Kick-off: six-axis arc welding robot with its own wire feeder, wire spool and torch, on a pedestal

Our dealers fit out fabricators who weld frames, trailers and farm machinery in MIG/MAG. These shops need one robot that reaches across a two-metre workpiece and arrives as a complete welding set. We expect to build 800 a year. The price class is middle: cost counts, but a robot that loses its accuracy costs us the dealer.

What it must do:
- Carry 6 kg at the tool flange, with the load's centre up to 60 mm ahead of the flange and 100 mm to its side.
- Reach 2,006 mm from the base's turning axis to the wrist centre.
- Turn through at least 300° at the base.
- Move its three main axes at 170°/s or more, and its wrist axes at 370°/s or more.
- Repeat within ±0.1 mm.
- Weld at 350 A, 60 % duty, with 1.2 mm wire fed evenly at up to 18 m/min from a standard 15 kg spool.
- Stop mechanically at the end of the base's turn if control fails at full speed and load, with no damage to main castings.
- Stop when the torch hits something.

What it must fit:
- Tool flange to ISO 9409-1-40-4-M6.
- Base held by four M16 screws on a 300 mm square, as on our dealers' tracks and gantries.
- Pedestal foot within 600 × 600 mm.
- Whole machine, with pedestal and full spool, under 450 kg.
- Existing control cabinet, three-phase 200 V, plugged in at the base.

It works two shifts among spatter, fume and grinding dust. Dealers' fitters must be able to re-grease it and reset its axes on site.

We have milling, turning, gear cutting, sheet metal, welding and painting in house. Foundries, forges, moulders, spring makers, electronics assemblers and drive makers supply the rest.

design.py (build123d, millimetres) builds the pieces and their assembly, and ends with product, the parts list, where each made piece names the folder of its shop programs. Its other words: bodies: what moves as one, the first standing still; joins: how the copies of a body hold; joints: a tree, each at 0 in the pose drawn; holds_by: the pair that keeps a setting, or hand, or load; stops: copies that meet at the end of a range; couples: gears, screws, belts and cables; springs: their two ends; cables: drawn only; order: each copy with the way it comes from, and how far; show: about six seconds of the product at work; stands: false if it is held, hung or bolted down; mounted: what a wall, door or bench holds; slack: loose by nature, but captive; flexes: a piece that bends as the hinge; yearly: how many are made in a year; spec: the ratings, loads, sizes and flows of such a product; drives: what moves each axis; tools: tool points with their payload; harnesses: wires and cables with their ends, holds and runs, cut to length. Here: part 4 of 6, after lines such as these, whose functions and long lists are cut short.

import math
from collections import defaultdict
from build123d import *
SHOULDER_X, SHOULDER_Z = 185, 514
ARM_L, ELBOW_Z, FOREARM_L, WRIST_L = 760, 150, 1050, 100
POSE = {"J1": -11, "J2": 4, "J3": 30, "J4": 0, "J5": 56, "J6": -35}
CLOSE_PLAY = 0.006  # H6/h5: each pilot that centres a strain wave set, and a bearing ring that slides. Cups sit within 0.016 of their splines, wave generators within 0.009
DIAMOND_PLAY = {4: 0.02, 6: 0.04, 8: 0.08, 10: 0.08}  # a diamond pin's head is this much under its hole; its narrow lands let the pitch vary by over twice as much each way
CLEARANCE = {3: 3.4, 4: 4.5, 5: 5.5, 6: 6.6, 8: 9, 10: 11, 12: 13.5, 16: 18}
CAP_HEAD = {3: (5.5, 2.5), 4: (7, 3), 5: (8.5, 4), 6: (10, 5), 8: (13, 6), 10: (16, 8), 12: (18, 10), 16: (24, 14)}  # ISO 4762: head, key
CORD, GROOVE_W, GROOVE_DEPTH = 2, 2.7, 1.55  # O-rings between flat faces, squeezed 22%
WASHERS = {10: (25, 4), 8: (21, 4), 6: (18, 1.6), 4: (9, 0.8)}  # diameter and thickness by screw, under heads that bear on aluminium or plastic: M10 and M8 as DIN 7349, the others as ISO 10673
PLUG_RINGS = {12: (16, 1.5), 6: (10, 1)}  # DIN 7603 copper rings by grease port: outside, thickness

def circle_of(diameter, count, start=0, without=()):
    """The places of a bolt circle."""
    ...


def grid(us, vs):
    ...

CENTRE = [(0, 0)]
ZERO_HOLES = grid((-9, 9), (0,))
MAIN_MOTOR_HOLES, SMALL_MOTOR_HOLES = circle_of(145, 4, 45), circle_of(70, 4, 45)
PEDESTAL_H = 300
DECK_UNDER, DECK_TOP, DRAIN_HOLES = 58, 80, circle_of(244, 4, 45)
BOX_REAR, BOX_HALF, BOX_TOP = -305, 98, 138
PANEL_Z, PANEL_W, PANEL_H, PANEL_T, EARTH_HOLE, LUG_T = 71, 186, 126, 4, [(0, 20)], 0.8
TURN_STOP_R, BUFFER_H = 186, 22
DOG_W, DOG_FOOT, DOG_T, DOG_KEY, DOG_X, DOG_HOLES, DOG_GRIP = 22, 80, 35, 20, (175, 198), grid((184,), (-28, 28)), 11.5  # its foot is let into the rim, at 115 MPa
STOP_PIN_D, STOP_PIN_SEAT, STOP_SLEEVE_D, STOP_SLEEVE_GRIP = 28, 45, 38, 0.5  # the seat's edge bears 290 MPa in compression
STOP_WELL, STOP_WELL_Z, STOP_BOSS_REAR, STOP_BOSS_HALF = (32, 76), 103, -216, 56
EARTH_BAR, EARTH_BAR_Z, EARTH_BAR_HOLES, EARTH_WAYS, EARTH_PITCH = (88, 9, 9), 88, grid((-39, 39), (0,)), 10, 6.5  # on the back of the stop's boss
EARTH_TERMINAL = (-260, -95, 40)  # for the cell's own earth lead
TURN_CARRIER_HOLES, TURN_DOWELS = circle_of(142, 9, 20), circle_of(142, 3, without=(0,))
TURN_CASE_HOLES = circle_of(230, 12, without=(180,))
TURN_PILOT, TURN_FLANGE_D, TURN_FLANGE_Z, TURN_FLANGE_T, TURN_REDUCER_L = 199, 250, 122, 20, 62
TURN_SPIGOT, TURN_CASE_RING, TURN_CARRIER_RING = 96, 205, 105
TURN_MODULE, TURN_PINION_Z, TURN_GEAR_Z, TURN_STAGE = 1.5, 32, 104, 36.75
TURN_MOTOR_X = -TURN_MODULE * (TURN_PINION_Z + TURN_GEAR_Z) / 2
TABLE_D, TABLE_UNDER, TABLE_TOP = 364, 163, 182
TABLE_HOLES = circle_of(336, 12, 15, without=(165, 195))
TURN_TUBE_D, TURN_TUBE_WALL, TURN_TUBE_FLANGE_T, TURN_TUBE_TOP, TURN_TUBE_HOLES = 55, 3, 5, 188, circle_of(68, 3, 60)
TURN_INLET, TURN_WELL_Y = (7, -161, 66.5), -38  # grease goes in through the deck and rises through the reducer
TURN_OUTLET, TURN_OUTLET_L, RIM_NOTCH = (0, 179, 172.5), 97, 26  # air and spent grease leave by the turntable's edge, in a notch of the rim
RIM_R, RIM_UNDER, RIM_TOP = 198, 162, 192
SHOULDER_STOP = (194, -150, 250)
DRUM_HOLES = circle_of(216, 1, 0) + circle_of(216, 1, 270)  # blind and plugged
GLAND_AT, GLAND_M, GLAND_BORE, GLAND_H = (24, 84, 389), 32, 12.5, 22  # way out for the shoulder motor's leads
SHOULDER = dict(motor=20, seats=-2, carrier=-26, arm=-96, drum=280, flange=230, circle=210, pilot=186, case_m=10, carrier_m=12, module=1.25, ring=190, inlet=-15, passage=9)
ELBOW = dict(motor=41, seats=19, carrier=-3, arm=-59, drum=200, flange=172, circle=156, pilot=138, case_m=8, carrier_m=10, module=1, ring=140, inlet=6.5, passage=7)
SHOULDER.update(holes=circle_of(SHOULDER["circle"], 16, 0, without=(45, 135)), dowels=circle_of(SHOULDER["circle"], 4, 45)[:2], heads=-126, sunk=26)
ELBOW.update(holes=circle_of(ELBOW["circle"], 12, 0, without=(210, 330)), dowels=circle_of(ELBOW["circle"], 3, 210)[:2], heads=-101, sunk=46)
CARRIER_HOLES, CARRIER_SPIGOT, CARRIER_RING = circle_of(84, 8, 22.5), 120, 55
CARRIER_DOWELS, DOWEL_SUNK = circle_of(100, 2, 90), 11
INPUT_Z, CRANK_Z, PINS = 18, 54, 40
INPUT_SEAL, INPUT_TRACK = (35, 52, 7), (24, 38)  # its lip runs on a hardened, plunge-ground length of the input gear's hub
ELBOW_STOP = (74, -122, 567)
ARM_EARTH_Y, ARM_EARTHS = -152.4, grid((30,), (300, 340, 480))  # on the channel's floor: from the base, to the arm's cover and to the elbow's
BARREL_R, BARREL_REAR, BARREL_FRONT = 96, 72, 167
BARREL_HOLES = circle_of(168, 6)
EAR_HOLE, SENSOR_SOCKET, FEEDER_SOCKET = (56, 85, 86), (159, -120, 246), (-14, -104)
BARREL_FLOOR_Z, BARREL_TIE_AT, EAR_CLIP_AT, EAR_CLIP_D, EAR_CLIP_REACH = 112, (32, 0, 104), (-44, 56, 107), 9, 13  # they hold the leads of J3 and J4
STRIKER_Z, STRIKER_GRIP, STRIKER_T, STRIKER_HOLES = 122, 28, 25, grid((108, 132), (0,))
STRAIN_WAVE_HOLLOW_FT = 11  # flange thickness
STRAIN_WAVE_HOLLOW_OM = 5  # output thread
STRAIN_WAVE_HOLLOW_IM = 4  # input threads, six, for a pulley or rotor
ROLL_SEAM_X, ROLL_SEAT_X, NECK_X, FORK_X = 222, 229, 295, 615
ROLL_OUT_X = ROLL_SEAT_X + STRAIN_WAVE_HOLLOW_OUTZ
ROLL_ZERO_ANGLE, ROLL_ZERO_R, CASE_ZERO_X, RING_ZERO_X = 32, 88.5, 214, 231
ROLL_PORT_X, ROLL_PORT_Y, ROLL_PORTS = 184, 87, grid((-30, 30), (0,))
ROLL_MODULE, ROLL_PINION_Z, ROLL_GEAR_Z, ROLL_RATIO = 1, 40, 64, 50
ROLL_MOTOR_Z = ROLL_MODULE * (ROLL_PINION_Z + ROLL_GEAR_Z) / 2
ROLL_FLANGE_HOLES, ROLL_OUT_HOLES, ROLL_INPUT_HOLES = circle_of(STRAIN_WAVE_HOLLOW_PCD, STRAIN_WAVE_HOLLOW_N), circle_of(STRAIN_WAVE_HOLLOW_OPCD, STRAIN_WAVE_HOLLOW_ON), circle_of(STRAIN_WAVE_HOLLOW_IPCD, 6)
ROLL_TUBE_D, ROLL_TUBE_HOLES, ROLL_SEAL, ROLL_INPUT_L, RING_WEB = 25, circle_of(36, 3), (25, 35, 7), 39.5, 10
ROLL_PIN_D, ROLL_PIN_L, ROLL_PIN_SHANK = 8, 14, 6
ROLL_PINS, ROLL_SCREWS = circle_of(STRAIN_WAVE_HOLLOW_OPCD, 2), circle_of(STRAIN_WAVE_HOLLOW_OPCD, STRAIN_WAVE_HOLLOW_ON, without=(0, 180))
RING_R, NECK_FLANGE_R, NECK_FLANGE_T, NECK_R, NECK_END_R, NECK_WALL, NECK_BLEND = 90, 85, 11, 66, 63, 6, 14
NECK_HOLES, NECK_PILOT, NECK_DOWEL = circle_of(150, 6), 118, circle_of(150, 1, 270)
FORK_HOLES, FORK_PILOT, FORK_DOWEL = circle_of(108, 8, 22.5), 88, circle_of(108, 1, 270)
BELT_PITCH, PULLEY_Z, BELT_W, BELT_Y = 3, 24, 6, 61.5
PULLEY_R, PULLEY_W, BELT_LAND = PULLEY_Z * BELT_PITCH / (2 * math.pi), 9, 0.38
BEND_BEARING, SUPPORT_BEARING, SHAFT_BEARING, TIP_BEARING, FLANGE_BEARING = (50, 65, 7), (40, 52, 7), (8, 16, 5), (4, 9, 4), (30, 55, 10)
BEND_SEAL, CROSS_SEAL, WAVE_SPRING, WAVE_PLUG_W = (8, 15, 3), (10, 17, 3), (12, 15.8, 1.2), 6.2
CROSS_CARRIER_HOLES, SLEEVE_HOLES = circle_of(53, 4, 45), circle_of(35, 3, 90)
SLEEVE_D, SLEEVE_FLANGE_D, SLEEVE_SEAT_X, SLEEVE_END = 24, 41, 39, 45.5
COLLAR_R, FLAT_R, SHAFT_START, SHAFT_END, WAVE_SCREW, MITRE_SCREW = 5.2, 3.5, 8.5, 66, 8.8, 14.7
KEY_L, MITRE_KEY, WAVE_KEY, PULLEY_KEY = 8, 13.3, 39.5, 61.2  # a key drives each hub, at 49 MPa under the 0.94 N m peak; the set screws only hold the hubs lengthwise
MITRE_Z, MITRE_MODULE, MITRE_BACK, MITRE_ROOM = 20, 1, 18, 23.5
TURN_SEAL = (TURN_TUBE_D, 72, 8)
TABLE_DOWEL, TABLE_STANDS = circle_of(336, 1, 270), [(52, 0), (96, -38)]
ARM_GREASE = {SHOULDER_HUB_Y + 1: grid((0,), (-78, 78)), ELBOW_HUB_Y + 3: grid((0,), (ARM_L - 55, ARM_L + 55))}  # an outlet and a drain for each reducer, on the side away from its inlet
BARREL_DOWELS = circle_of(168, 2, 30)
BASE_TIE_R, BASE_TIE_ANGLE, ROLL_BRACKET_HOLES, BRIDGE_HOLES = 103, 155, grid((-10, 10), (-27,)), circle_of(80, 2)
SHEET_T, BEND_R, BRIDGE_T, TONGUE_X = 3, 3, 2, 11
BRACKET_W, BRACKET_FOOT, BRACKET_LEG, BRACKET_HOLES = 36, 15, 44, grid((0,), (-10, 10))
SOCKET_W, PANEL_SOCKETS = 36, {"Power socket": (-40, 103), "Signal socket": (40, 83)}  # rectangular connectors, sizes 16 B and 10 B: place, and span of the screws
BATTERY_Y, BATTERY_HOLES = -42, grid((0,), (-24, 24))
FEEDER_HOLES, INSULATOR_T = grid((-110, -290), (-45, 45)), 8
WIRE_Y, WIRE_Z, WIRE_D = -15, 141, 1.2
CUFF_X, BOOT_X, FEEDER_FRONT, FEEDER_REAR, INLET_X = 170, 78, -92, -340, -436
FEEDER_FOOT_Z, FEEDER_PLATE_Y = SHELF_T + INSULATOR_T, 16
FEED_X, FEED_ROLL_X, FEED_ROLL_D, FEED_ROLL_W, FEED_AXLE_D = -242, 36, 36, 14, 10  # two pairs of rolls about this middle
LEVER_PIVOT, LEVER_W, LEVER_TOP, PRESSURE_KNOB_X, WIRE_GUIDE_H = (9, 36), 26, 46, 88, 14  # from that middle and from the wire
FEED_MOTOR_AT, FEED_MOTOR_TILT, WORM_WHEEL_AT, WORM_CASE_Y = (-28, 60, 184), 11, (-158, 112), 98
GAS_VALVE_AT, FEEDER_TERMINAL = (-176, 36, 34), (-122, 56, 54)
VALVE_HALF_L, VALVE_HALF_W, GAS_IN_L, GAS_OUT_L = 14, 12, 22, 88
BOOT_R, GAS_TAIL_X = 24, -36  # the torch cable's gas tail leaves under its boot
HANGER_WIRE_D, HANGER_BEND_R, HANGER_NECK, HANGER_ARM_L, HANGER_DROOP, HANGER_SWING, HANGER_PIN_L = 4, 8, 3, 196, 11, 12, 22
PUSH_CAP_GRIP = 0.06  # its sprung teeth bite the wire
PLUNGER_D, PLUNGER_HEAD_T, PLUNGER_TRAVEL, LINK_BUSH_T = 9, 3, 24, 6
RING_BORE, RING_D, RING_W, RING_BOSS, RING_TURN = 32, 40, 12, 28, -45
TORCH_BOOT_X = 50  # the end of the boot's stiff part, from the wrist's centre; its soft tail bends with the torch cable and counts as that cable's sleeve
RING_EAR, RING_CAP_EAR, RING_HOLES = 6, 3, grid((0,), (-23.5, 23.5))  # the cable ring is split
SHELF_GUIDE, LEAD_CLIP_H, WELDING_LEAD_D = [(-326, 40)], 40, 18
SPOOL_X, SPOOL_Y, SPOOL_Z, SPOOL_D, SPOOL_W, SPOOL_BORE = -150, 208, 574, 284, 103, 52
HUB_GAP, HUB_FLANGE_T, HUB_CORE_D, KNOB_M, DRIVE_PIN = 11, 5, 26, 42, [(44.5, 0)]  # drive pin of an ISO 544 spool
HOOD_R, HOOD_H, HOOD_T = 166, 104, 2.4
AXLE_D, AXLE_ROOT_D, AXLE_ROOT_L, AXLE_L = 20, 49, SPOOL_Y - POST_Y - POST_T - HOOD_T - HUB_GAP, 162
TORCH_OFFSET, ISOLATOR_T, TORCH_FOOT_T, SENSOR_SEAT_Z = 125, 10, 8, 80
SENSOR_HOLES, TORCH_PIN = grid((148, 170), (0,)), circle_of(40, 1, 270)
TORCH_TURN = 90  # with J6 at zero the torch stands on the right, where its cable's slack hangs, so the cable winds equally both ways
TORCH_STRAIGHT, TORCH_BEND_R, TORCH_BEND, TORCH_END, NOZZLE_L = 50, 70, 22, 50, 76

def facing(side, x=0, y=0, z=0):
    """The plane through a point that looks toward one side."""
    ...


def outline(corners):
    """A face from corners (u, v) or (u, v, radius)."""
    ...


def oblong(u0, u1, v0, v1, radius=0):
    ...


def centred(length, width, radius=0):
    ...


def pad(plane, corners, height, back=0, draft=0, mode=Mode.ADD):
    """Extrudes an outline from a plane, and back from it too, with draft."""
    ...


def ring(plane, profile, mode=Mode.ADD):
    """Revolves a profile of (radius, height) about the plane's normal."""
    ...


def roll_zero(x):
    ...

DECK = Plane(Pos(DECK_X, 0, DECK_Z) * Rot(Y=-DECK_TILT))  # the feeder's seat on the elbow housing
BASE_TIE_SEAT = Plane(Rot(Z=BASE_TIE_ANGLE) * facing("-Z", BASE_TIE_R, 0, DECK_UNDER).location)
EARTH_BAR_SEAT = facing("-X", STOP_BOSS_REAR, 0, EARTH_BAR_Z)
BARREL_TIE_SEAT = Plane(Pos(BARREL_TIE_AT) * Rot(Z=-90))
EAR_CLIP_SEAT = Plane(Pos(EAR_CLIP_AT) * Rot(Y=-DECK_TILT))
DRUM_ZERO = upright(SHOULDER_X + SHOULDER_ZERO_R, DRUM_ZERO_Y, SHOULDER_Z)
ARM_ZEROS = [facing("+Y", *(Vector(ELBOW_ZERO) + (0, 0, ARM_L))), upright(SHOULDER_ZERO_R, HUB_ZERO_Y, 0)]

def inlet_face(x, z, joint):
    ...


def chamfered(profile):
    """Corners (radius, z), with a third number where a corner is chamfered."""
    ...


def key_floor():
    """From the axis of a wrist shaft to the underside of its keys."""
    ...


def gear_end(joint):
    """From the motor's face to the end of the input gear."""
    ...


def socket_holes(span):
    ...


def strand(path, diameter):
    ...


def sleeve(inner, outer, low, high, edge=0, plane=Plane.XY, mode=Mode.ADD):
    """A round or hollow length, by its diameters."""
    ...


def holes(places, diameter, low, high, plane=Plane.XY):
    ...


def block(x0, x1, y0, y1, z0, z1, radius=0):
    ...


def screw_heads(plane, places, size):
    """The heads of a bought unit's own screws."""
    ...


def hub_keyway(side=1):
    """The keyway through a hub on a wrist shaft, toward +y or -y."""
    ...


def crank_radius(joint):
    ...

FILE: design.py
def make_pulley():  # HTD 3M
    r = PULLEY_R - BELT_LAND
    with BuildPart() as pulley:
        with BuildSketch():
            Circle(r)
            with PolarLocations(r - 0.1, PULLEY_Z, 180 / PULLEY_Z):
                Circle(1.15, mode=Mode.SUBTRACT)
        extrude(amount=PULLEY_W / 2 - 1, both=True)
        for low in (-PULLEY_W / 2, PULLEY_W / 2 - 1):
            sleeve(0, 2 * r + 3, low, low + 1)
        Hole(SHAFT_BEARING[0] / 2)
        holes(CENTRE, 3, 0, 14, facing("+X"))
        hub_keyway()
    return pulley.part


def timing_belt(span):  # from a pulley at the origin to one at x = span
    half = math.pi * PULLEY_R

    def along(s, depth):
        turn, s = divmod(s, span + half)
        angle, r = max(s - span, 0) / PULLEY_R, PULLEY_R - BELT_LAND - depth
        x, y = min(s, span) + r * math.sin(angle), r * math.cos(angle)
        return (span - x, -y) if turn else (x, y)

    tooth = [(-1.05, 0), (-0.5, 1), (0.5, 1), (1.05, 0)]
    inside = Wire.make_polygon([along((k + 0.5) * BELT_PITCH + u, depth) for k in range(round(2 * (span + half) / BELT_PITCH)) for u, depth in tooth])
    back = outline(oblong(-PULLEY_R - 0.8, span + PULLEY_R + 0.8, -PULLEY_R - 0.8, PULLEY_R + 0.8, PULLEY_R + 0.8))
    with BuildPart() as belt:
        extrude(Pos(0, 0, -BELT_W / 2) * Face(back.outer_wire(), [inside]), BELT_W, dir=(0, 0, 1), clean=False)
    return belt.part


def bearing_ring(size, outer, ball=0):
    """ball: the diameter of the balls, drawn as one ring where they alone hold a sliding ring lengthwise."""
    d, big, width = size
    middle = d + 0.325 * (big - d)
    with BuildPart() as part:
        ring(Plane.XY, chamfered([(middle / 2 + 0.03, 0, 0.2), (big / 2, 0, 0.3), (big / 2, width, 0.3), (middle / 2 + 0.03, width, 0.2)] if outer else
                                 [(d / 2, 0, 0.3), (middle / 2, 0), (middle / 2, width), (d / 2, width, 0.3)]))
        if ball:
            with Locations((0, 0, width / 2)):
                Torus((d + big) / 4, ball / 2 + 0.03 * outer, mode=Mode.SUBTRACT if outer else Mode.ADD)
    return part.part


def lip_seal(size):
    r, big, width = size[0] / 2, size[1] / 2, size[2]
    with BuildPart() as seal:
        ring(Plane.XY, [(big - 1.2, 0), (big - 0.4, 0), (big, 0.6), (big, width), (r + 0.8, width), (r, width * 0.4), (r, width * 0.2), (r + 1.4, width * 0.2), (r + 1.8, width - 1.4), (big - 1.2, width - 1.4)])
    return seal.part


def o_ring(size):
    with BuildPart() as part:
        Torus((size + CORD) / 2, CORD / 2)
    return part.part


def plain_ring(inner, outer, height):
    with BuildPart() as part:
        sleeve(inner, outer, 0, height)
    return part.part


def make_wave_spring():  # three waves, drawn 0.2 into the cap
    inner, outer, height = WAVE_SPRING
    section = lambda k: Rot(Z=10 * k) * Pos(0, 0, height * (1 - math.cos(k * math.pi / 6)) / 2) * (Plane.XZ * outline(oblong(inner / 2, outer / 2, 0, 0.2)))
    with BuildPart() as spring:
        for first in (0, 18):
            loft([section(first + k) for k in range(19)], ruled=True)
    return spring.part


def make_grease_plug():  # DIN 908
    with BuildPart() as plug:
        ring(Plane.XY, chamfered([(0, -12), (6, -12, 1), (6, 0), (8.5, 0), (8.5, 3, 0.5), (0, 3)]))
        key_socket(6, 3, 7)
    return plug.part


def bulkhead(thread, length, across, body, height, passage=0):
    """A fitting with a threaded stem below z = 0, and a hexagon and a round body above."""
    with BuildPart() as fitting:
        sleeve(0, thread, -length, 1, 0.8)
        pad(Plane.XY, circle_of(across / math.cos(math.pi / 6), 6), 5)
        sleeve(0, body, 1, height, 1)
        if passage:
            ring(Plane.XY, [(0, -length), (passage / 2 + 3, -length), (passage / 2, 9 - length, 20), (passage / 2, height), (0, height)], Mode.SUBTRACT)
    return fitting.part


def insulating_bush(screw, hole, length, collar_d, collar_h):
    with BuildPart() as bush:
        sleeve(screw + 0.2, hole - 0.2, -length, 1, 0.3)
        sleeve(screw + 0.2, collar_d, 0, collar_h)
    return bush.part


def key_socket(across, top, depth):
    pad(facing("-Z", z=top), circle_of(across / math.cos(math.pi / 6), 6), depth, mode=Mode.SUBTRACT)


def cap_screw(size, length):
    head, key = CAP_HEAD[size]
    with BuildPart() as screw:
        ring(Plane.XY, chamfered([(0, -length), (size / 2, -length, size / 8), (size / 2, 0), (head / 2, 0), (head / 2, size, size / 10), (0, size)]))
        key_socket(key, size, 0.55 * size)
    return screw.part


def washer_screw(size, length):  # a cap screw with a captive washer, whose underside lies on z = 0
    diameter, thickness = WASHERS[size]
    with BuildPart() as screw:
        sleeve(0, diameter, 0, thickness)
        add(Pos(0, 0, thickness) * cap_screw(size, length))
    return screw.part


def set_screw(size, length):
    with BuildPart() as screw:
        ring(Plane.XY, chamfered([(0, -length), (size / 2, -length, size / 8), (size / 2, 0), (0, 0)]))
        key_socket(size / 2, 0, size / 2)
    return screw.part


def dowel(diameter, length):
    with BuildPart() as pin:
        sleeve(0, diameter, 0, length, 0.5)
    return pin.part


def diamond_pin(diameter, length):  # its free half bears only across y, so that the pitch to its round partner may vary
    r = diameter / 2
    with BuildPart() as pin:
        add(dowel(diameter, length))
        ring(Plane.XY, oblong(r - DIAMOND_PLAY[diameter] / 2, diameter, length / 2, length), Mode.SUBTRACT)
        for side in (-1, 1):
            pad(facing("+Z", z=length / 2), [(0, -1.3 * r), (0.75 * side * r, 0), (0, 1.3 * r), (side * diameter, diameter), (side * diameter, -diameter)], length, mode=Mode.SUBTRACT)
    return pin.part


def make_locating_pin():
    r, shank = (ROLL_PIN_D - CLOSE_PLAY) / 2, STRAIN_WAVE_HOLLOW_OM / 2
    with BuildPart() as pin:
        ring(Plane.XY, chamfered([(0, -ROLL_PIN_SHANK), (shank, -ROLL_PIN_SHANK, 0.6), (shank, 0), (r, 0), (r, ROLL_PIN_L - 3), (r - 1, ROLL_PIN_L), (0, ROLL_PIN_L)]))
        key_socket(4, ROLL_PIN_L, 4)
    return pin.part


def hexagon(across, size, length):
    with BuildPart() as part:
        pad(Plane.XY, circle_of(across / math.cos(math.pi / 6), 6), length)
        Hole(size / 2)
    return part.part


def buffer(diameter):
    with BuildPart() as part:
        ring(Plane.XY, [(0, -10), (4, -10), (4, 0), (diameter / 2, 0), (diameter / 2, BUFFER_H, 3), (diameter / 4, BUFFER_H), (diameter / 4, BUFFER_H - 3), (0, BUFFER_H - 3)])
    return part.part


def panel_socket(name):
    span = PANEL_SOCKETS[name][1]
    with BuildPart() as socket:
        pad(Plane.XY, centred(43, span + 10, 4), 4)
        pad(Plane.XY, centred(43, span - 10, 6), 29)
        pad(Plane.XY, centred(SOCKET_W - 2, span - 19, 3), 0, 12)
        pad(facing("-Z", z=29), centred(35, span - 18, 3), 12, mode=Mode.SUBTRACT)
        for x in (-25, 21):  # locking levers
            block(x, x + 4, -26, 26, 12, 44, 1)
        holes(socket_holes(span), CLEARANCE[4], 0, 4)
    return socket.part


def make_earth_bar():  # the wires go in from -y, under its screws
    length, width, height = EARTH_BAR
    ways = [(k - (EARTH_WAYS - 1) / 2) * EARTH_PITCH for k in range(EARTH_WAYS)]
    with BuildPart() as bar:
        pad(Plane.XY, centred(length, width), height)
        for x in ways:
            sleeve(0, 5.5, height, height + 3, plane=facing("+Z", x))
        holes(grid(ways, (height / 2,)), 4.5, -width / 2, width / 2, facing("-Y"))
        holes(EARTH_BAR_HOLES, CLEARANCE[4], 0, height)
    return bar.part


def make_ear_clip():  # DIN 3016
    with BuildPart() as clip:
        block(-6, EAR_CLIP_REACH, -6, 6, 0, 1.6)
        sleeve(EAR_CLIP_D, EAR_CLIP_D + 5, -7, 7, 0.5, facing("+Y", EAR_CLIP_REACH, 0, EAR_CLIP_D / 2 + 3))
        holes(CENTRE, CLEARANCE[5], 0, 1.6)
    return clip.part


def make_battery_pack():
    with BuildPart() as pack:
        pad(Plane.XY, centred(56, 58, 4), 7)
        for y in (-15, 0, 15):
            sleeve(0, 14.5, -25, 25, 0.5, facing("+X", 0, y, 11))
        holes(BATTERY_HOLES, 3, 0, 7)
    return pack.part


# Welding set. The feeder's parts and the hanger stand in the frame of the feeder's seat, the torch's parts in that of the flange
def on_wire():
    return facing("+X", 0, WIRE_Y, WIRE_Z)


CONDUIT_BEND = Edge.make_tangent_arc((INLET_X, WIRE_Y, WIRE_Z), (-1, 0, 0), (INLET_X - 120, WIRE_Y, WIRE_Z - 120))
FEED = Pos(FEED_X, WIRE_Y, WIRE_Z)
FEED_ROLL_Z = (FEED_ROLL_D + WIRE_D / 2) / 2


def make_feeder_frame():
    foot, (left, right) = FEEDER_FOOT_Z, (FEEDER_PLATE_Y, WIRE_Y + LEVER_W / 2)
    with BuildPart() as frame:
        block(-304, -96, -30, 52, foot, foot + 6, 6)
        for x in sorted({u for u, v in FEEDER_HOLES}):
            block(x - 14, x + 14, -58, 58, foot, foot + 16, 6)
        pad(facing("-Y", y=left), [(-304, foot), (-278, foot), (-268, 92, 14), (-134, 92, 14), (-124, foot), (FEEDER_FRONT, foot), (FEEDER_FRONT, WIRE_Z), (FEED_X + 44, WIRE_Z, 10),
                                   (FEED_X + 18, 187, 8), (FEED_X - 18, 187, 8), (FEED_X - 44, WIRE_Z, 10), (FEEDER_REAR, WIRE_Z), (FEEDER_REAR, 92, 4), (-304, 80, 10)], left - right)  # plate on two legs
        block(-120, FEEDER_FRONT, -64, left, foot + 16, 60, 4)
        screw_heads(facing("+X", FEEDER_FRONT), grid((-48, 0), (44,)), 5)
        pad(facing("+X", FEEDER_FRONT), [(-26, 50), (left, 50), (left, WIRE_Z + 18, 10), (-33, WIRE_Z + 18, 16), (-33, WIRE_Z - 20, 20), (-26, WIRE_Z - 34, 20)], 0, 20)  # post of the torch cable's socket
        sleeve(0, 14, FEED_X + PRESSURE_KNOB_X, FEEDER_FRONT - 1, plane=on_wire())
        for x, half in ((FEED_X - PRESSURE_KNOB_X, 10), (FEED_X, 8), (FEED_X + PRESSURE_KNOB_X, 10)):  # wire guides
            block(x - half, x + half, WIRE_Y - 10, left, WIRE_Z - WIRE_GUIDE_H, WIRE_Z + WIRE_GUIDE_H)
            sleeve(0, 7, max(x - 3 * half, FEEDER_REAR), x + 3 * half - 1, 2, on_wire())
        for side in (-1, 1):
            sleeve(0, FEED_AXLE_D, WIRE_Y - LEVER_W / 2, 0, 1, facing("+Y", FEED_X + side * FEED_ROLL_X, 0, WIRE_Z - FEED_ROLL_Z))
            sleeve(0, 6, WIRE_Y - LEVER_W / 2, 0, plane=facing("+Y", FEED_X + side * LEVER_PIVOT[0], 0, WIRE_Z + LEVER_PIVOT[1]))
        holes(CENTRE, 2, FEEDER_REAR, FEEDER_FRONT, on_wire())
        holes(FEEDER_HOLES, 8, foot, foot + 14)
    return frame.part


def make_feeder_roll():  # the unit's own gears, which turn the rolls, are left out
    r, half, hole = FEED_ROLL_D / 2, FEED_ROLL_W / 2, FEED_AXLE_D / 2
    with BuildPart() as roll:
        ring(facing("+Y"), chamfered([(hole, -half), (r, -half, 1), (r, -0.6), (r - 0.6, 0), (r, 0.6), (r, half, 1), (hole, half)]))
    return roll.part


def make_feeder_lever():  # it carries an upper roll; its origin is on the wire, between the pairs of rolls
    end = PRESSURE_KNOB_X + 12
    with BuildPart() as lever:
        pad(facing("-Y"), [(1, LEVER_TOP, 6), (1, 27, 6), (FEED_ROLL_X, 6, 12), (66, LEVER_TOP - 12, 10), (end, LEVER_TOP - 12, 3), (end, LEVER_TOP, 3)], LEVER_W / 2, LEVER_W / 2)
        holes([(FEED_ROLL_X, FEED_ROLL_Z)], FEED_ROLL_D + 4, -FEED_ROLL_W / 2 - 1, FEED_ROLL_W / 2 + 1, facing("-Y"))
        sleeve(0, FEED_AXLE_D, -LEVER_W / 2, LEVER_W / 2, plane=facing("+Y", FEED_ROLL_X, 0, FEED_ROLL_Z))
        holes([LEVER_PIVOT], 6, -LEVER_W / 2, LEVER_W / 2, facing("-Y"))
        holes([(PRESSURE_KNOB_X, 0)], 9, 0, LEVER_TOP)
    return lever.part


def make_feeder_knob():  # it sets a lever's pressure
    with BuildPart() as knob:
        sleeve(0, 8, WIRE_GUIDE_H, LEVER_TOP + 1)
        sleeve(0, 20, LEVER_TOP, LEVER_TOP + 42, 2)
        holes(circle_of(22, 8), 4, LEVER_TOP + 16, LEVER_TOP + 42)
    return knob.part


def make_feeder_straightener():  # three rolls take the spool's curl out of the wire
    with BuildPart() as part:
        pad(facing("-Y", FEEDER_REAR, WIRE_Y + 17, WIRE_Z), [(0, -22), (0, 28, 3), (-46, 28, 4), (-62, 12, 10), (-84, 12, 3), (-84, -22, 3)], 10)
        block(FEEDER_REAR - 84, FEEDER_REAR - 74, WIRE_Y - 13, WIRE_Y + 12, WIRE_Z - 12, WIRE_Z + 12, 3)
        for k in range(3):
            sleeve(0, 20, -5, 8, 1, facing("+Y", FEEDER_REAR - 18 * (k + 1), WIRE_Y, WIRE_Z - (-1) ** k * (10 + WIRE_D / 2)))
        thumb = facing("+Z", FEEDER_REAR - 36, WIRE_Y + 12, WIRE_Z)
        sleeve(0, 6, 20, 36, plane=thumb)
        sleeve(0, 16, 34, 42, 1, thumb)
        sleeve(0, 22, INLET_X, FEEDER_REAR - 80, 2, on_wire())  # coupling of the wire conduit
        holes(CENTRE, 2, INLET_X, FEEDER_REAR - 74, on_wire())
    return part.part


def make_feeder_valve():
    x, y, z = GAS_VALVE_AT
    with BuildPart() as valve:
        block(x - VALVE_HALF_L, x + VALVE_HALF_L, y - VALVE_HALF_W, y + VALVE_HALF_W, FEEDER_FOOT_Z + 6, z + VALVE_HALF_W, 2)
        for nipple, length in ((facing("+Y", x, y + VALVE_HALF_W, z), GAS_IN_L), (facing("+X", x + VALVE_HALF_L, y, z), GAS_OUT_L)):  # gas in and out
            pad(nipple, circle_of(17, 6), 7)
            sleeve(0, 10, 6, length, 1, nipple)
            holes(CENTRE, 5, -10, length, nipple)
    return valve.part


def make_feeder_valve_coil():
    with BuildPart() as coil:
        sleeve(0, 28, 14, 50, 2, facing("-X", *GAS_VALVE_AT))
        pad(facing("-X", *GAS_VALVE_AT).offset(50), circle_of(15, 6), 5)
    return coil.part


def make_feeder_terminal_box():  # its motor, encoder and valve come wired to this
    with BuildPart() as box:
        pad(facing("+Y", *FEEDER_TERMINAL), centred(30, 28, 4), 0, FEEDER_TERMINAL[1] - FEEDER_PLATE_Y)
        fillet(box.edges().group_by(Axis.Y)[-1], 2)
    return box.part


def make_feeder_motor():
    axis = Plane(Pos(FEED_MOTOR_AT) * Rot(Y=-90 - FEED_MOTOR_TILT))
    with BuildPart() as motor:
        ring(axis, [(0, 0), (40, 0, 5), (40, 70), (39, 71), (41, 72), (41, 96, 3), (32, 100, 4), (30, 178, 8), (0, 178)])
        for u, v in circle_of(68, 4, 45):  # bosses of its tie bolts
            sleeve(0, 12, 90, 150, 2, Plane(axis.location * Pos(u, v)))
        sleeve(0, 94, FEEDER_PLATE_Y, WORM_CASE_Y, 4, facing("+Y", WORM_WHEEL_AT[0], 0, WORM_WHEEL_AT[1]))  # worm gear case
        pad(facing("-Y", FEED_X, FEEDER_PLATE_Y, WIRE_Z - FEED_ROLL_Z), centred(2 * FEED_ROLL_X + 48, 48, 23), 0, 16)  # case of the rolls' gears
    return motor.part


def make_feeder_gear_cap():
    with BuildPart() as cap:
        pad(facing("-Y", WORM_WHEEL_AT[0], WORM_CASE_Y, WORM_WHEEL_AT[1]), [(-40, -42, 39), (40, -42, 39), (40, 14, 20), (-8, 46, 8), (-40, 14, 20)], 0, 7)
        fillet(cap.edges().group_by(Axis.Y)[-1], 3)
    return cap.part


def make_feeder_outlet():
    with BuildPart() as outlet:
        pad(facing("+X", -106), [(FEEDER_PLATE_Y, 64), (52, 64, 6), (52, 128, 6), (FEEDER_PLATE_Y, 136)], 20)
    return outlet.part


def make_feeder_boot():
    with BuildPart() as boot:
        ring(on_wire(), [(0, FEEDER_FRONT), (15, FEEDER_FRONT), (15, -60), (BOOT_R, -58, 3), (BOOT_R, -21), (BOOT_R - 1, -20), (BOOT_R, -19), (BOOT_R, 40, 8), (20, BOOT_X, 2), (0, BOOT_X)])
        holes([(-44, 0)], 7, 21, 25, facing("+Y", 0, WIRE_Y, WIRE_Z))  # sunk screw
    return boot.part


def make_feeder_cuff():
    with BuildPart() as cuff:
        ring(on_wire(), [(0, BOOT_X), (18, BOOT_X), (18, CUFF_X - 36, 4), (13, CUFF_X - 28, 4), (12, CUFF_X, 1), (0, CUFF_X)])
        for x in (8, 16, 24, 48):  # grooves that let it bend
            sleeve(30, 40, BOOT_X + x, BOOT_X + x + 4, plane=on_wire(), mode=Mode.SUBTRACT)
    return cuff.part


def make_feeder_inlet_boot():
    with BuildPart() as boot:
        strand(CONDUIT_BEND, 26)
    return boot.part


def make_push_cap():  # it keeps the link on the wire's end
    r = (HANGER_WIRE_D - PUSH_CAP_GRIP) / 2
    with BuildPart() as cap:
        ring(Plane.XY, [(r, 0), (6, 0), (6, 2), (4, 6.5, 3), (0, 6.5), (0, 5.5), (r, 5.5)])
    return cap.part


def half_ring(parting, ear, hole):
    """One half of the cable ring, with its two ears."""
    ring(facing("+X"), [(RING_BORE / 2 - 0.6, 0, 9), (RING_BORE / 2 + 1.5, -RING_W / 2, 1), (RING_D / 2, -RING_W / 2, 1), (RING_D / 2, RING_W / 2, 1), (RING_BORE / 2 + 1.5, RING_W / 2, 1)])
    pad(parting, centred(2 * RING_D, 2 * RING_D), 0, RING_D, mode=Mode.SUBTRACT)
    for u, v in RING_HOLES:
        pad(parting, oblong(-3.5, 3.5, *sorted((math.copysign(RING_D / 2 - 2, v), v + math.copysign(3.5, v))), 1), ear)
    holes(RING_HOLES, hole, 0, ear, parting)


def make_hanger_ring():  # the torch cable slides in it
    with BuildPart() as part:
        half_ring(facing("+Z"), RING_EAR, 3)
        sleeve(0, PLUNGER_D, RING_D / 2 - 2, RING_BOSS)
        sleeve(0, 5, RING_BOSS - 1, RING_BOSS + 8, 0.5)
    return part.part


def make_hanger_cap():  # it shuts the ring round the torch cable
    with BuildPart() as cap:
        half_ring(facing("-Z"), RING_CAP_EAR, CLEARANCE[3])
    return cap.part


def on_torch():
    return facing("+X", z=TORCH_OFFSET)


def torch_path():
    with BuildLine(Plane.XZ) as path:
        turn, start = math.radians(TORCH_BEND), 244 + TORCH_STRAIGHT
        end = (start + TORCH_BEND_R * math.sin(turn), TORCH_OFFSET - TORCH_BEND_R * (1 - math.cos(turn)))
        Line((240, TORCH_OFFSET), (start, TORCH_OFFSET))
        TangentArc((start, TORCH_OFFSET), end, tangent=(1, 0))
        Line(end, (end[0] + TORCH_END * math.cos(turn), end[1] - TORCH_END * math.sin(turn)))
    return path.wire()


def make_shock_sensor():
    with BuildPart() as sensor:
        sleeve(0, 54, 126, 168, 2, on_torch())
        sleeve(0, 22, 110, 127, 1, on_torch())
        pad(on_torch().offset(116), circle_of(30, 6), 10)  # the cable's nut
        screw_heads(facing("-X", 126, 0, TORCH_OFFSET), circle_of(42, 4, 45), 3)
        block(136, 180, -16, 16, SENSOR_SEAT_Z, SENSOR_SEAT_Z + 12.5, 3)
        block(136, 166, -16, 16, SENSOR_SEAT_Z, SENSOR_SEAT_Z + 28, 3)
        holes(SENSOR_HOLES, 6, SENSOR_SEAT_Z, SENSOR_SEAT_Z + 12)
    return sensor.part


def make_sensor_bellows():
    with BuildPart() as bellows:
        ring(on_torch(), [(0, 168), (27, 168), (28, 182, 2), (25, 185), (29, 189, 2), (29, 204, 4), (18, 208), (0, 208)])
    return bellows.part


def make_torch_neck():
    with BuildPart() as neck:
        sleeve(0, 32, 208, 244, 2, on_torch())
        strand(torch_path(), 16)
    return neck.part


def make_gas_nozzle():
    with BuildPart() as nozzle:
        ring(Plane(torch_path() @ 1, z_dir=torch_path() % 1), [(0.6, 0), (10.5, 0), (10.5, NOZZLE_L - 22), (8.5, NOZZLE_L), (7.5, NOZZLE_L), (8.5, 26), (3.5, 26), (3, NOZZLE_L - 2), (0.6, NOZZLE_L - 2)])
    return nozzle.part


def make_torch_boot():
    with BuildPart() as boot:
        ring(on_torch(), [(0, TORCH_BOOT_X), (11, TORCH_BOOT_X), (14, TORCH_BOOT_X + 14), (14, 104, 3), (11, 110), (0, 110)])
    return boot.part

def make_spool():
    r = SPOOL_D / 2
    with BuildPart() as spool:
        ring(Plane.XY, [(SPOOL_BORE / 2, 0), (r, 0), (r, 6), (88, 6), (88, SPOOL_W - 9), (r, SPOOL_W - 9), (r, SPOOL_W), (r - 3, SPOOL_W), (r - 3, SPOOL_W - 5), (78, SPOOL_W - 5),
                        (78, SPOOL_W), (75, SPOOL_W), (75, 10), (30, 10), (30, SPOOL_W), (SPOOL_BORE / 2, SPOOL_W)])
        with BuildSketch(Plane.XY.offset(SPOOL_W - 5)):
            with PolarLocations((r + 75) / 2, 36):
                Rectangle(r - 78, 3)
        extrude(amount=4.5)
        holes(DRIVE_PIN, 10.5, 0, 10)
    return spool.part


def make_wire_coil():
    with BuildPart() as coil:
        sleeve(176, SPOOL_D - 26, 6, SPOOL_W - 9)
    return coil.part


def make_spool_brake():  # the hub's fixed core, which the axle's screw clamps
    with BuildPart() as core:
        sleeve(0, HUB_CORE_D, -HUB_GAP - HOOD_T, SPOOL_W + 8)
        sleeve(0, HUB_CORE_D + 10, 70, 90)
        holes(CENTRE, AXLE_D, -HUB_GAP - HOOD_T, SPOOL_W)
        holes(CENTRE, CLEARANCE[8], SPOOL_W, SPOOL_W + 8)
    return core.part


def make_spool_hub():
    with BuildPart() as hub:
        sleeve(HUB_CORE_D + 0.2, 108, -HUB_FLANGE_T, 0, 1)
        sleeve(HUB_CORE_D + 0.2, SPOOL_BORE - 0.4, -1, SPOOL_W - 1, 1)
        sleeve(HUB_CORE_D + 0.2, KNOB_M, 0, SPOOL_W + 7.5, 0.5)
        sleeve(0, 9.5, -2, 12, 1, facing("+Z", *DRIVE_PIN[0]))
        holes(CENTRE, HUB_CORE_D + 10.2, 69.9, 90)
    return hub.part


def make_spool_knob():
    with BuildPart() as knob:
        sleeve(0, 62, 0, 8, 1)
        for y in (-22, 22):
            sleeve(0, 28, 4, 20, 3, facing("+Z", y=y))
        holes(CENTRE, KNOB_M, 0, 9)
    return knob.part


def make_lead_clip():
    with BuildPart() as clip:
        sleeve(0, 14, 0, LEAD_CLIP_H - WELDING_LEAD_D / 2 - 2)
        sleeve(WELDING_LEAD_D, WELDING_LEAD_D + 10, -10, 10, 1.5, facing("+X", z=LEAD_CLIP_H))
        holes(CENTRE, 8, 0, 13)
    return clip.part


BASE = Pos(0, 0, PEDESTAL_H) * Rot(Z=-90)
TURRET = BASE * Rot(Z=POSE["J1"])
ARM = TURRET * Pos(SHOULDER_X, 0, SHOULDER_Z) * Rot(Y=POSE["J2"])
HOUSING = ARM * Pos(0, 0, ARM_L) * Rot(Y=POSE["J3"])
BARREL = HOUSING * Pos(0, 0, ELBOW_Z)
FOREARM = BARREL * Rot(X=POSE["J4"])
FORK = FOREARM * Pos(FOREARM_L, 0, 0)
WRIST = FORK * Rot(Y=POSE["J5"])
FLANGE = WRIST * Rot(X=POSE["J6"])
TOOL = FLANGE * Rot(X=TORCH_TURN)
FEEDER = HOUSING * DECK.location

# Assembly: each copy is given its place and its body at the step that fits it. Screws are class 12.9 and take threadlocker; the flanges of grease rooms that have no O-ring take liquid gasket.
# In the lightly loaded joints, where a bare head bears on aluminium, a screw takes a third of its full torque (140 MPa under the head)
places, bodies, joins, order, screw_sizes, washer_screw_sizes = defaultdict(list), defaultdict(list, base=[]), [], [], set(), set()


def at(frame, side, x=0, y=0, z=0):
    return frame * facing(side, x, y, z).location


def point(frame, x=0, y=0, z=0):
    return [round(v, 4) for v in (frame * Pos(x, y, z)).position]


def way(frame, x=0, y=0, z=1):
    return [round(v, 7) for v in ((frame * Pos(x, y, z)).position - frame.position).normalized()]


def move(frame, x, y, z):
    return [math.hypot(x, y, z) * v for v in way(frame, x, y, z)]


def put(piece, body, place):
    places[piece].append(place)
    bodies[body].append(f"{piece}-{len(places[piece])}")
    return bodies[body][-1]


def bring(steps, copies, side, travel):
    steps.append({"put": copies, "from": side, "travel": travel} if any("put" in step for step in steps) else {"put": copies})
    return copies[0]


def fit(steps, piece, body, place, travel=60, pressed_in=None):
    """One piece comes along its own z, from above or, if the travel is negative, from below."""
    copy = bring(steps, [put(piece, body, place)], way(place, z=math.copysign(1, travel)), abs(travel))
    joins.extend([[copy, pressed_in, "press"]] if pressed_in else [])
    return copy


def fit_unit(steps, parts, place, travel):
    bring(steps, [put(piece, body, place * offset[0] if offset else place) for piece, body, *offset in parts], way(place, z=math.copysign(1, travel)), abs(travel))


def fit_group(steps, name, inner, side, travel):
    steps.append({"group": name, "steps": inner})
    bring(steps, ["@" + name], side, travel)


def screws(steps, body, face, holes_at, size, length, aside=None):
    """aside: where a screw comes from, by its place, if something stands over its hole."""
    screw_sizes.add((size, length))
    heads = [put(f"Screw M{size}x{length}", body, face * Pos(u, v)) for u, v in holes_at]
    if aside:
        steps += [{"put": [head], "path": [move(face, 0, 0, length + (14 if size > 10 else 2)), move(face, *aside(u, v), 0)]} for head, (u, v) in zip(heads, holes_at)]
    else:
        bring(steps, heads, way(face), length + 2)


def lock(steps, body, axis, height, piece="Set screw M3x4", top=FLAT_R + 4):
    fit(steps, piece, body, at(axis, "+X", top, 0, height), 12)


def fit_key(steps, body, axis, height, shaft):
    fit(steps, "Shaft key", body, at(axis, "+Y", 0, key_floor(), height), 6, shaft)


def fit_diamond(steps, size, body, face, spot, pressed_in, partner=(0, 0)):
    """A diamond pin, relieved along the line to its round partner or to the middle of the spigot."""
    fit(steps, f"Diamond pin {size}", body, face * Pos(*spot) * Rot(Z=math.degrees(math.atan2(spot[1] - partner[1], spot[0] - partner[0]))), 30, pressed_in)


def fit_dowels(steps, size, body, face, pair, pressed_in):
    """A round dowel and a diamond pin."""
    fit(steps, f"Dowel {size}", body, face * Pos(*pair[0]), 25, pressed_in)
    fit_diamond(steps, size, body, face, pair[1], pressed_in, pair[0])


def fit_earth_stud(steps, body, outside, thickness):
    """A screw through a sheet, with a nut on the lug inside. Gives the screw and the face under the lug."""
    screws(steps, body, outside, CENTRE, 4, 10)
    stud, inside = bodies[body][-1], at(outside, "-Z", z=-thickness)
    fit(steps, "Nut M4", body, inside * Pos(0, 0, LUG_T), 10)
    return stud, inside


def fit_bearing(steps, name, place, travel, inner, outer):
    """inner, outer: the body of that ring, and the copy that it is pressed on, unless it slides."""
    fit_unit(steps, [(f"{name} inner", inner[0]), (f"{name} outer", outer[0])], place, travel)
    joins.extend([bodies[body][-1], seat, "press"] for body, seat in (inner, outer) if seat)


def fit_spindle(steps, piece, turns, place, outer_z, housing):
    """A shaft takes its outer bearing and goes into the housing (body, copy) with it; the inner bearing follows from the other end."""
    spindle, shaft = [], (turns, f"{piece}-1")
    fit(spindle, piece, turns, place)
    fit_bearing(spindle, "Shaft bearing", place * Pos(0, 0, outer_z - SHAFT_BEARING[2]), -45, shaft, housing)
    fit_group(steps, piece.lower(), spindle, way(place), 60)
    fit_bearing(steps, "Shaft bearing", place * Pos(0, 0, MITRE_BACK), -20, shaft, housing)


def fit_ring(steps, size, body, face):
    """An O-ring goes into the groove of a face that looks along z."""
    fit(steps, f"O-ring {size}x{CORD}", body, face * Pos(0, 0, -GROOVE_DEPTH / 2), 30)


def washers(steps, piece, body, face, holes_at):
    bring(steps, [put(piece, body, face * Pos(u, v)) for u, v in holes_at], way(face), 30)


def washer_screws(steps, body, face, holes_at, size, length):
    """Their hardened washers spread the 45 kN of an M10 to 114 MPa, and the 28 kN of an M8 to 100."""
    washer_screw_sizes.add((size, length))
    bring(steps, [put(f"Washer screw M{size}x{length}", body, face * Pos(u, v)) for u, v in holes_at], way(face), length + 2)


def fit_plug(steps, size, body, face):
    """Closes a grease port on a copper ring."""
    fit(steps, f"Sealing ring {size}", body, face, 15)
    seat = face * Pos(0, 0, PLUG_RINGS[size][1])
    fit(steps, "Grease plug", body, seat, 20) if size > 6 else screws(steps, body, seat, CENTRE, size, 6)


motors, earths = {}, {}


def motor_group(axis, motor, body, face):
    motors[axis], steps = (motor, face, len(places[f"{motor} stator"]) + 1), []
    fit_unit(steps, [(f"{motor} stator", body), (f"{motor} brake", body), (f"{motor} encoder", body), (f"{motor} rotor", f"{axis} rotor")], face, -60)
    return steps


# J1: the turret is built on its turntable and lowered into the base
turret, face = [], at(TURRET, "-Z", TURN_MOTOR_X, 0, TABLE_TOP) * Rot(Z=180)
fit(turret, "Turntable", "turret", TURRET)
fit(turret, "Turn seal", "turret", TURRET * Pos(0, 0, TABLE_TOP - TURN_SEAL[2]), 20, "Turntable-1")
drive = motor_group("J1", "Main motor", "turret", face)
fit(drive, "Turn pinion", "J1 rotor", face)
fit(drive, "End washer", "J1 rotor", face * Pos(0, 0, 30.5))
screws(drive, "J1 rotor", face * Pos(0, 0, 30.5 + SHEET_T), CENTRE, 6, 20)
fit_group(turret, "turn drive", drive, [0, 0, 1], 60)
screws(turret, "turret", at(face, "-Z", z=-13), MAIN_MOTOR_HOLES, 8, 25)
for u, v in TABLE_STANDS:
    stand = TURRET * Pos(u, v, TABLE_TOP) * Rot(Z=180)
    fit(turret, "Cable stand", "turret", stand)
    screws(turret, "turret", stand * Pos(0, 0, SHEET_T), BRACKET_HOLES, 4, 10)
fit(turret, "Dowel 8x20", "turret", TURRET * Pos(*TABLE_DOWEL[0], TABLE_TOP - 10), 25, "Turntable-1")
fit(turret, "Turret", "turret", TURRET, 280)
screws(turret, "turret", at(TURRET, "-Z", z=TABLE_UNDER + 8), TABLE_HOLES, 10, 25)
reducer = []
fit_unit(reducer, [("Turn reducer case", "turret"), ("Turn reducer carrier", "base", Rot(Z=-POSE["J1"])), ("Turn centre gear", "J1 gear", Rot(Z=180 / TURN_GEAR_Z))], TURRET * Pos(0, 0, DECK_TOP), 1)
fit_ring(reducer, TURN_CASE_RING, "turret", TURRET * Pos(0, 0, TURN_FLANGE_Z))
fit_ring(reducer, TURN_CARRIER_RING, "base", at(BASE, "-Z", z=DECK_TOP))
for spot in TURN_DOWELS:
    fit_diamond(reducer, "10x20", "base", at(BASE, "-Z", z=DECK_TOP + DOWEL_SUNK), spot, "Turn reducer carrier-1")
fit_group(turret, "turn reducer", reducer, [0, 0, -1], 90)
screws(turret, "turret", at(TURRET, "-Z", z=TURN_FLANGE_Z - TURN_FLANGE_T), TURN_CASE_HOLES, 10, 35)
DOG = at(TURRET, "-Z", z=RIM_UNDER + DOG_KEY)
fit(turret, "Turn dog", "turret", DOG)
screws(turret, "turret", DOG * Pos(0, 0, DOG_GRIP), DOG_HOLES, 8, 25)  # a blow pulls one of them with 14 kN
fit_plug(turret, 12, "turret", at(TURRET, "+Y", *TURN_OUTLET))
fit(order, "Base", "base", BASE)
fit(order, "Stop pin", "base", BASE * Pos(-TURN_STOP_R, 0, STOP_WELL_Z - STOP_PIN_SEAT), 110, "Base-1")
fit(order, "Stop sleeve", "base", BASE * Pos(-TURN_STOP_R, 0, BOX_TOP), 30, "Stop pin-1")
fit_plug(order, 12, "base", at(BASE, "-Y", *TURN_INLET))
BAR, terminal = BASE * EARTH_BAR_SEAT.location, at(BASE, "-Y", *EARTH_TERMINAL)
fit(order, "Earth bar", "base", BAR, 100)
screws(order, "base", BAR * Pos(0, 0, EARTH_BAR[2]), EARTH_BAR_HOLES, 4, 20)
washer_screws(order, "base", terminal, CENTRE, 6, 12)
fit_group(order, "turret", turret, [0, 0, 1], 120)
under = at(BASE, "-Z", z=DECK_UNDER)
screws(order, "base", under, TURN_CARRIER_HOLES, 12, 40)
fit_ring(order, TURN_TUBE_D, "base", under)
lined = []
fit(lined, "Turn tube", "base", BASE * Pos(0, 0, DECK_UNDER))
for end in (under * Pos(0, 0, TURN_TUBE_FLANGE_T), BASE * Pos(0, 0, TURN_TUBE_TOP)):
    fit(lined, "Tube liner", "base", end, 80, "Turn tube-1")
fit_group(order, "turn tube", lined, [0, 0, -1], 200)
screws(order, "base", under * Pos(0, 0, TURN_TUBE_FLANGE_T), TURN_TUBE_HOLES, 5, 12)
BASE_TIE = BASE * BASE_TIE_SEAT.location
fit(order, "Cable bracket", "base", BASE_TIE)
screws(order, "base", BASE_TIE * Pos(0, 0, SHEET_T), BRACKET_HOLES, 4, 10)
OPEN_BASE = bodies["base"][-1]  # the harness is drawn in here, while a hand reaches it from below


# J2 and J3
def fit_reducer(axis, name, joint, body, centre, travel):
    cranks = [(f"{name} crank", f"{axis} crank {k + 1}", Pos(u, v) * Rot(Z=180 / CRANK_Z)) for k, (u, v) in enumerate(circle_of(2 * crank_radius(joint), 2))]
    steps, face = [], at(centre, "-Y", y=joint["carrier"])
    case = at(ARM * Pos(0, 0, ARM_L if joint is ELBOW else 0), "-Y", y=joint["carrier"])
    fit_unit(steps, [(f"{name} reducer carrier", body), (f"{name} reducer case", "lower arm", face.inverse() * case), *cranks], face, 1)
    fit_ring(steps, joint["ring"], "lower arm", case * Pos(0, 0, joint["carrier"] - joint["arm"]))
    fit_ring(steps, CARRIER_RING, body, at(face, "-Z", z=-3))
    fit_dowels(steps, "8x20", "lower arm", case * Pos(0, 0, joint["carrier"] - joint["arm"] - 10), joint["dowels"], f"{name} reducer case-1")
    for spot in CARRIER_DOWELS:  # the spigot centres the carrier, so both pins are relieved toward the axis and take torque only
        fit_diamond(steps, "10x20", body, at(face, "-Z", z=DOWEL_SUNK - 3), spot, f"{name} reducer carrier-1")
    fit_group(order, f"{name.lower()} reducer", steps, way(face, z=math.copysign(1, travel)), abs(travel))


def fit_drive(axis, name, joint, motor, body, centre, housing):
    seats, face = at(centre, "+Y", y=joint["seats"]), at(centre, "-Y", y=joint["motor"]) * Rot(Z=180 if joint is SHOULDER else 90)
    if joint is ELBOW:  # they spread 45 kN a screw to 114 MPa on the aluminium; friction then holds 2,250 N m, besides the dowels
        washers(order, "Carrier washer", body, seats, CARRIER_HOLES)
    screws(order, body, seats * Pos(0, 0, WASHERS[10][1] * (joint is ELBOW)), CARRIER_HOLES, joint["carrier_m"], 40)
    fit(order, "Input seal", body, seats * Pos(0, 0, -INPUT_SEAL[2]), 50, housing)
    steps, shaft = motor_group(axis, motor, body, face), at(centre, "-Y", y=joint["motor"])
    places[f"{motor} rotor"][-1] = shaft
    fit(steps, f"{name} input gear", f"{axis} rotor", shaft)
    screws(steps, f"{axis} rotor", shaft * Pos(0, 0, gear_end(joint)), CENTRE, 6, 120 if joint is SHOULDER else 100)
    fit_group(order, f"{name.lower()} drive", steps, way(seats), 160)
    screws(order, body, at(face, "-Z", z=-13), MAIN_MOTOR_HOLES, 8, 25)


SHOULDER_CENTRE = TURRET * Pos(SHOULDER_X, 0, SHOULDER_Z)
fit(order, "Shoulder buffer", "turret", at(TURRET, "+X", *SHOULDER_STOP))
fit_reducer("J2", "Shoulder", SHOULDER, "turret", SHOULDER_CENTRE, 100)
bring(order, [put("Lower arm", "lower arm", ARM)], way(ARM, 0, -1, 0), 60)
washer_screws(order, "lower arm", at(ARM, "-Y", y=SHOULDER["heads"]), SHOULDER["holes"], 10, 50)  # to 73 N m; friction holds 9,900 N m
for name, (x, z) in zip(("arm", "arm to cover", "arm to elbow"), ARM_EARTHS):
    screws(order, "lower arm", at(ARM, "-Y", x, ARM_EARTH_Y - LUG_T, z), CENTRE, 4, 8)
    earths[name] = bodies["lower arm"][-1], at(ARM, "-Y", x, ARM_EARTH_Y, z)
fit_drive("J2", "Shoulder", SHOULDER, "Main motor", "turret", SHOULDER_CENTRE, "Turret-1")
fit(order, "Elbow buffer", "lower arm", at(ARM, "+X", *ELBOW_STOP))
for body, seat in (("turret", TURRET * DRUM_ZERO.location), *(("lower arm", ARM * seat.location) for seat in ARM_ZEROS)):
    screws(order, body, seat, ZERO_HOLES, 4, 6)
fit_reducer("J3", "Elbow", ELBOW, "elbow", HOUSING, -60)
washer_screws(order, "lower arm", at(ARM, "-Y", 0, ELBOW["heads"], ARM_L), ELBOW["holes"], 8, 60)  # to 37 N m; friction holds 3,300 N m
bring(order, [put("Elbow housing", "elbow", HOUSING)], way(HOUSING, 0, 1, 0), 200)
fit_drive("J3", "Elbow", ELBOW, "Elbow motor", "elbow", HOUSING, "Elbow housing-1")
for u, v in DRUM_HOLES:
    fit(order, "Screw plug", "turret", at(SHOULDER_CENTRE, "+Y", y=SHOULDER["motor"]) * Pos(u, v), 15)
for y, ports in ARM_GREASE.items():
    for x, z in ports:
        fit_plug(order, 12, "lower arm", at(ARM, "-Y", x, y, z))
for body, centre, joint in (("turret", SHOULDER_CENTRE, SHOULDER), ("elbow", HOUSING, ELBOW)):
    fit_plug(order, 12, body, centre * inlet_face(0, 0, joint).location)
bring(order, [put("Elbow striker", "elbow", at(HOUSING, "-Y", y=ELBOW_STOP[1] + STRIKER_T / 2))], way(HOUSING, 0, 0, -1), 12)
screws(order, "elbow", at(HOUSING, "-Z", 0, ELBOW_STOP[1], STRIKER_Z - STRIKER_GRIP), STRIKER_HOLES, 10, 50)
GLAND, SENSOR_PLUG, FEEDER_PLUG = TURRET * Pos(GLAND_AT), at(HOUSING, "+X", *SENSOR_SOCKET), FEEDER * Pos(*FEEDER_SOCKET)
for piece, body, place in (("Cable gland", "turret", GLAND), ("Sensor socket", "elbow", SENSOR_PLUG), ("Feeder socket", "elbow", FEEDER_PLUG)):
    fit(order, piece, body, place, 30)

# J4
roll, seat, face = [], at(BARREL, "+X", ROLL_SEAT_X), at(BARREL, "+X", BARREL_FRONT, 0, ROLL_MOTOR_Z)
fit(roll, "Roll case", "elbow", at(BARREL, "+X"))
fit(roll, "Roll seal", "elbow", at(BARREL, "-X", BARREL_FRONT + ROLL_SEAL[2]), 20, "Roll case-1")
reducer, wheel = [], seat * Rot(Z=180 / ROLL_GEAR_Z) * Pos(0, 0, -ROLL_INPUT_L)
fit_unit(reducer, [("Roll reducer housing", "elbow"), ("Roll reducer output", "forearm"), ("Roll reducer input", "J4 gear", Rot(Z=180 / ROLL_GEAR_Z))], seat, 1)
fit(reducer, "Roll gear", "J4 gear", wheel, -20)
screws(reducer, "J4 gear", at(wheel, "-Z", z=-8), ROLL_INPUT_HOLES, STRAIN_WAVE_HOLLOW_IM, 12)
fit_group(roll, "roll reducer", reducer, way(seat), 60)
screws(roll, "elbow", seat * Pos(0, 0, STRAIN_WAVE_HOLLOW_FT), ROLL_FLANGE_HOLES, 5, 25)
for u, v in ROLL_PORTS:
    fit_plug(roll, 6, "elbow", at(BARREL, "+Y", ROLL_PORT_X, ROLL_PORT_Y, u))
screws(roll, "elbow", at(BARREL, "+X") * roll_zero(CASE_ZERO_X).location, ZERO_HOLES, 4, 6)
drive = motor_group("J4", "Roll motor", "elbow", face)
fit(drive, "Roll pinion", "J4 rotor", face)
lock(drive, "J4 rotor", face, 9.5, "Set screw M4x5", 12)
fit_group(roll, "roll motor", drive, way(face, z=-1), 40)
screws(roll, "elbow", at(face, "-Z", z=-6), SMALL_MOTOR_HOLES, 4, 12)
ROLL_TIE = at(BARREL, "-X", BARREL_FRONT, 0, ROLL_BRACKET_HOLES[0][1]) * Rot(Z=90)
fit(roll, "Cable bracket", "elbow", ROLL_TIE, 120)
screws(roll, "elbow", ROLL_TIE * Pos(0, 0, SHEET_T), BRACKET_HOLES, 4, 10)
fit_dowels(roll, "6x16", "elbow", at(BARREL, "-X", BARREL_FRONT + 8), [(-u, v) for u, v in BARREL_DOWELS], "Roll case-1")
fit_group(order, "roll drive", roll, way(seat), 130)
screws(order, "elbow", at(BARREL, "+X", ROLL_SEAM_X - 7), BARREL_HOLES, 6, 60)
BARREL_TIE, EAR_CLIP = HOUSING * BARREL_TIE_SEAT.location, HOUSING * EAR_CLIP_SEAT.location
fit(order, "Cable bracket", "elbow", BARREL_TIE, 20)
screws(order, "elbow", BARREL_TIE * Pos(0, 0, SHEET_T), BRACKET_HOLES, 4, 10)
fit(order, "Ear clip", "elbow", EAR_CLIP)
screws(order, "elbow", EAR_CLIP * Pos(0, 0, 1.6), CENTRE, 5, 10)
for u, v in ROLL_PINS:
    fit(order, "Locating pin", "forearm", at(FOREARM, "+X", ROLL_OUT_X) * Pos(u, v), 20)
fit(order, "Roll ring", "forearm", at(FOREARM, "+X"))
web = at(FOREARM, "+X", ROLL_OUT_X + RING_WEB)
screws(order, "forearm", web, ROLL_SCREWS, STRAIN_WAVE_HOLLOW_OM, 16)  # friction holds 190 N m, besides the pins
screws(order, "forearm", at(FOREARM, "+X") * roll_zero(RING_ZERO_X).location, ZERO_HOLES, 4, 6)
fit(order, "Roll tube", "forearm", at(web, "-Z"), -140)
screws(order, "forearm", web * Pos(0, 0, 3), ROLL_TUBE_HOLES, 3, 10)
fit(order, "Dowel 6x16", "forearm", at(FOREARM, "+X", NECK_X - 8) * Pos(*NECK_DOWEL[0]), 20, "Roll ring-1")
bring(order, [put("Neck", "forearm", FOREARM)], way(web), 30)
screws(order, "forearm", at(FOREARM, "+X", NECK_X + NECK_FLANGE_T), NECK_HOLES, 8, 25)
fit(order, "Dowel 6x16", "forearm", at(FOREARM, "+X", FORK_X - 8) * Pos(*FORK_DOWEL[0]), 20, "Neck-1")

# J6, built into the wrist body
wrist, axis, out = [], at(WRIST, "+X"), at(FLANGE, "+X")
fit(wrist, "Wrist body", "wrist", WRIST)
cartridge, shaft = [], axis * Rot(Z=180 / MITRE_Z + POSE["J5"])
fit(cartridge, "Twist sleeve", "wrist", axis)
fit_spindle(cartridge, "Twist shaft", "J6 wave", shaft, SLEEVE_END, ("wrist", "Twist sleeve-1"))
fit_key(cartridge, "J6 wave", shaft, MITRE_KEY, "Twist shaft-1")
fit(cartridge, "Mitre gear", "J6 wave", shaft, -20)
lock(cartridge, "J6 wave", shaft, MITRE_SCREW)
fit_group(wrist, "twist cartridge", cartridge, way(axis), 80)
screws(wrist, "wrist", axis * Pos(0, 0, SLEEVE_SEAT_X + 3), SLEEVE_HOLES, 3, 8)
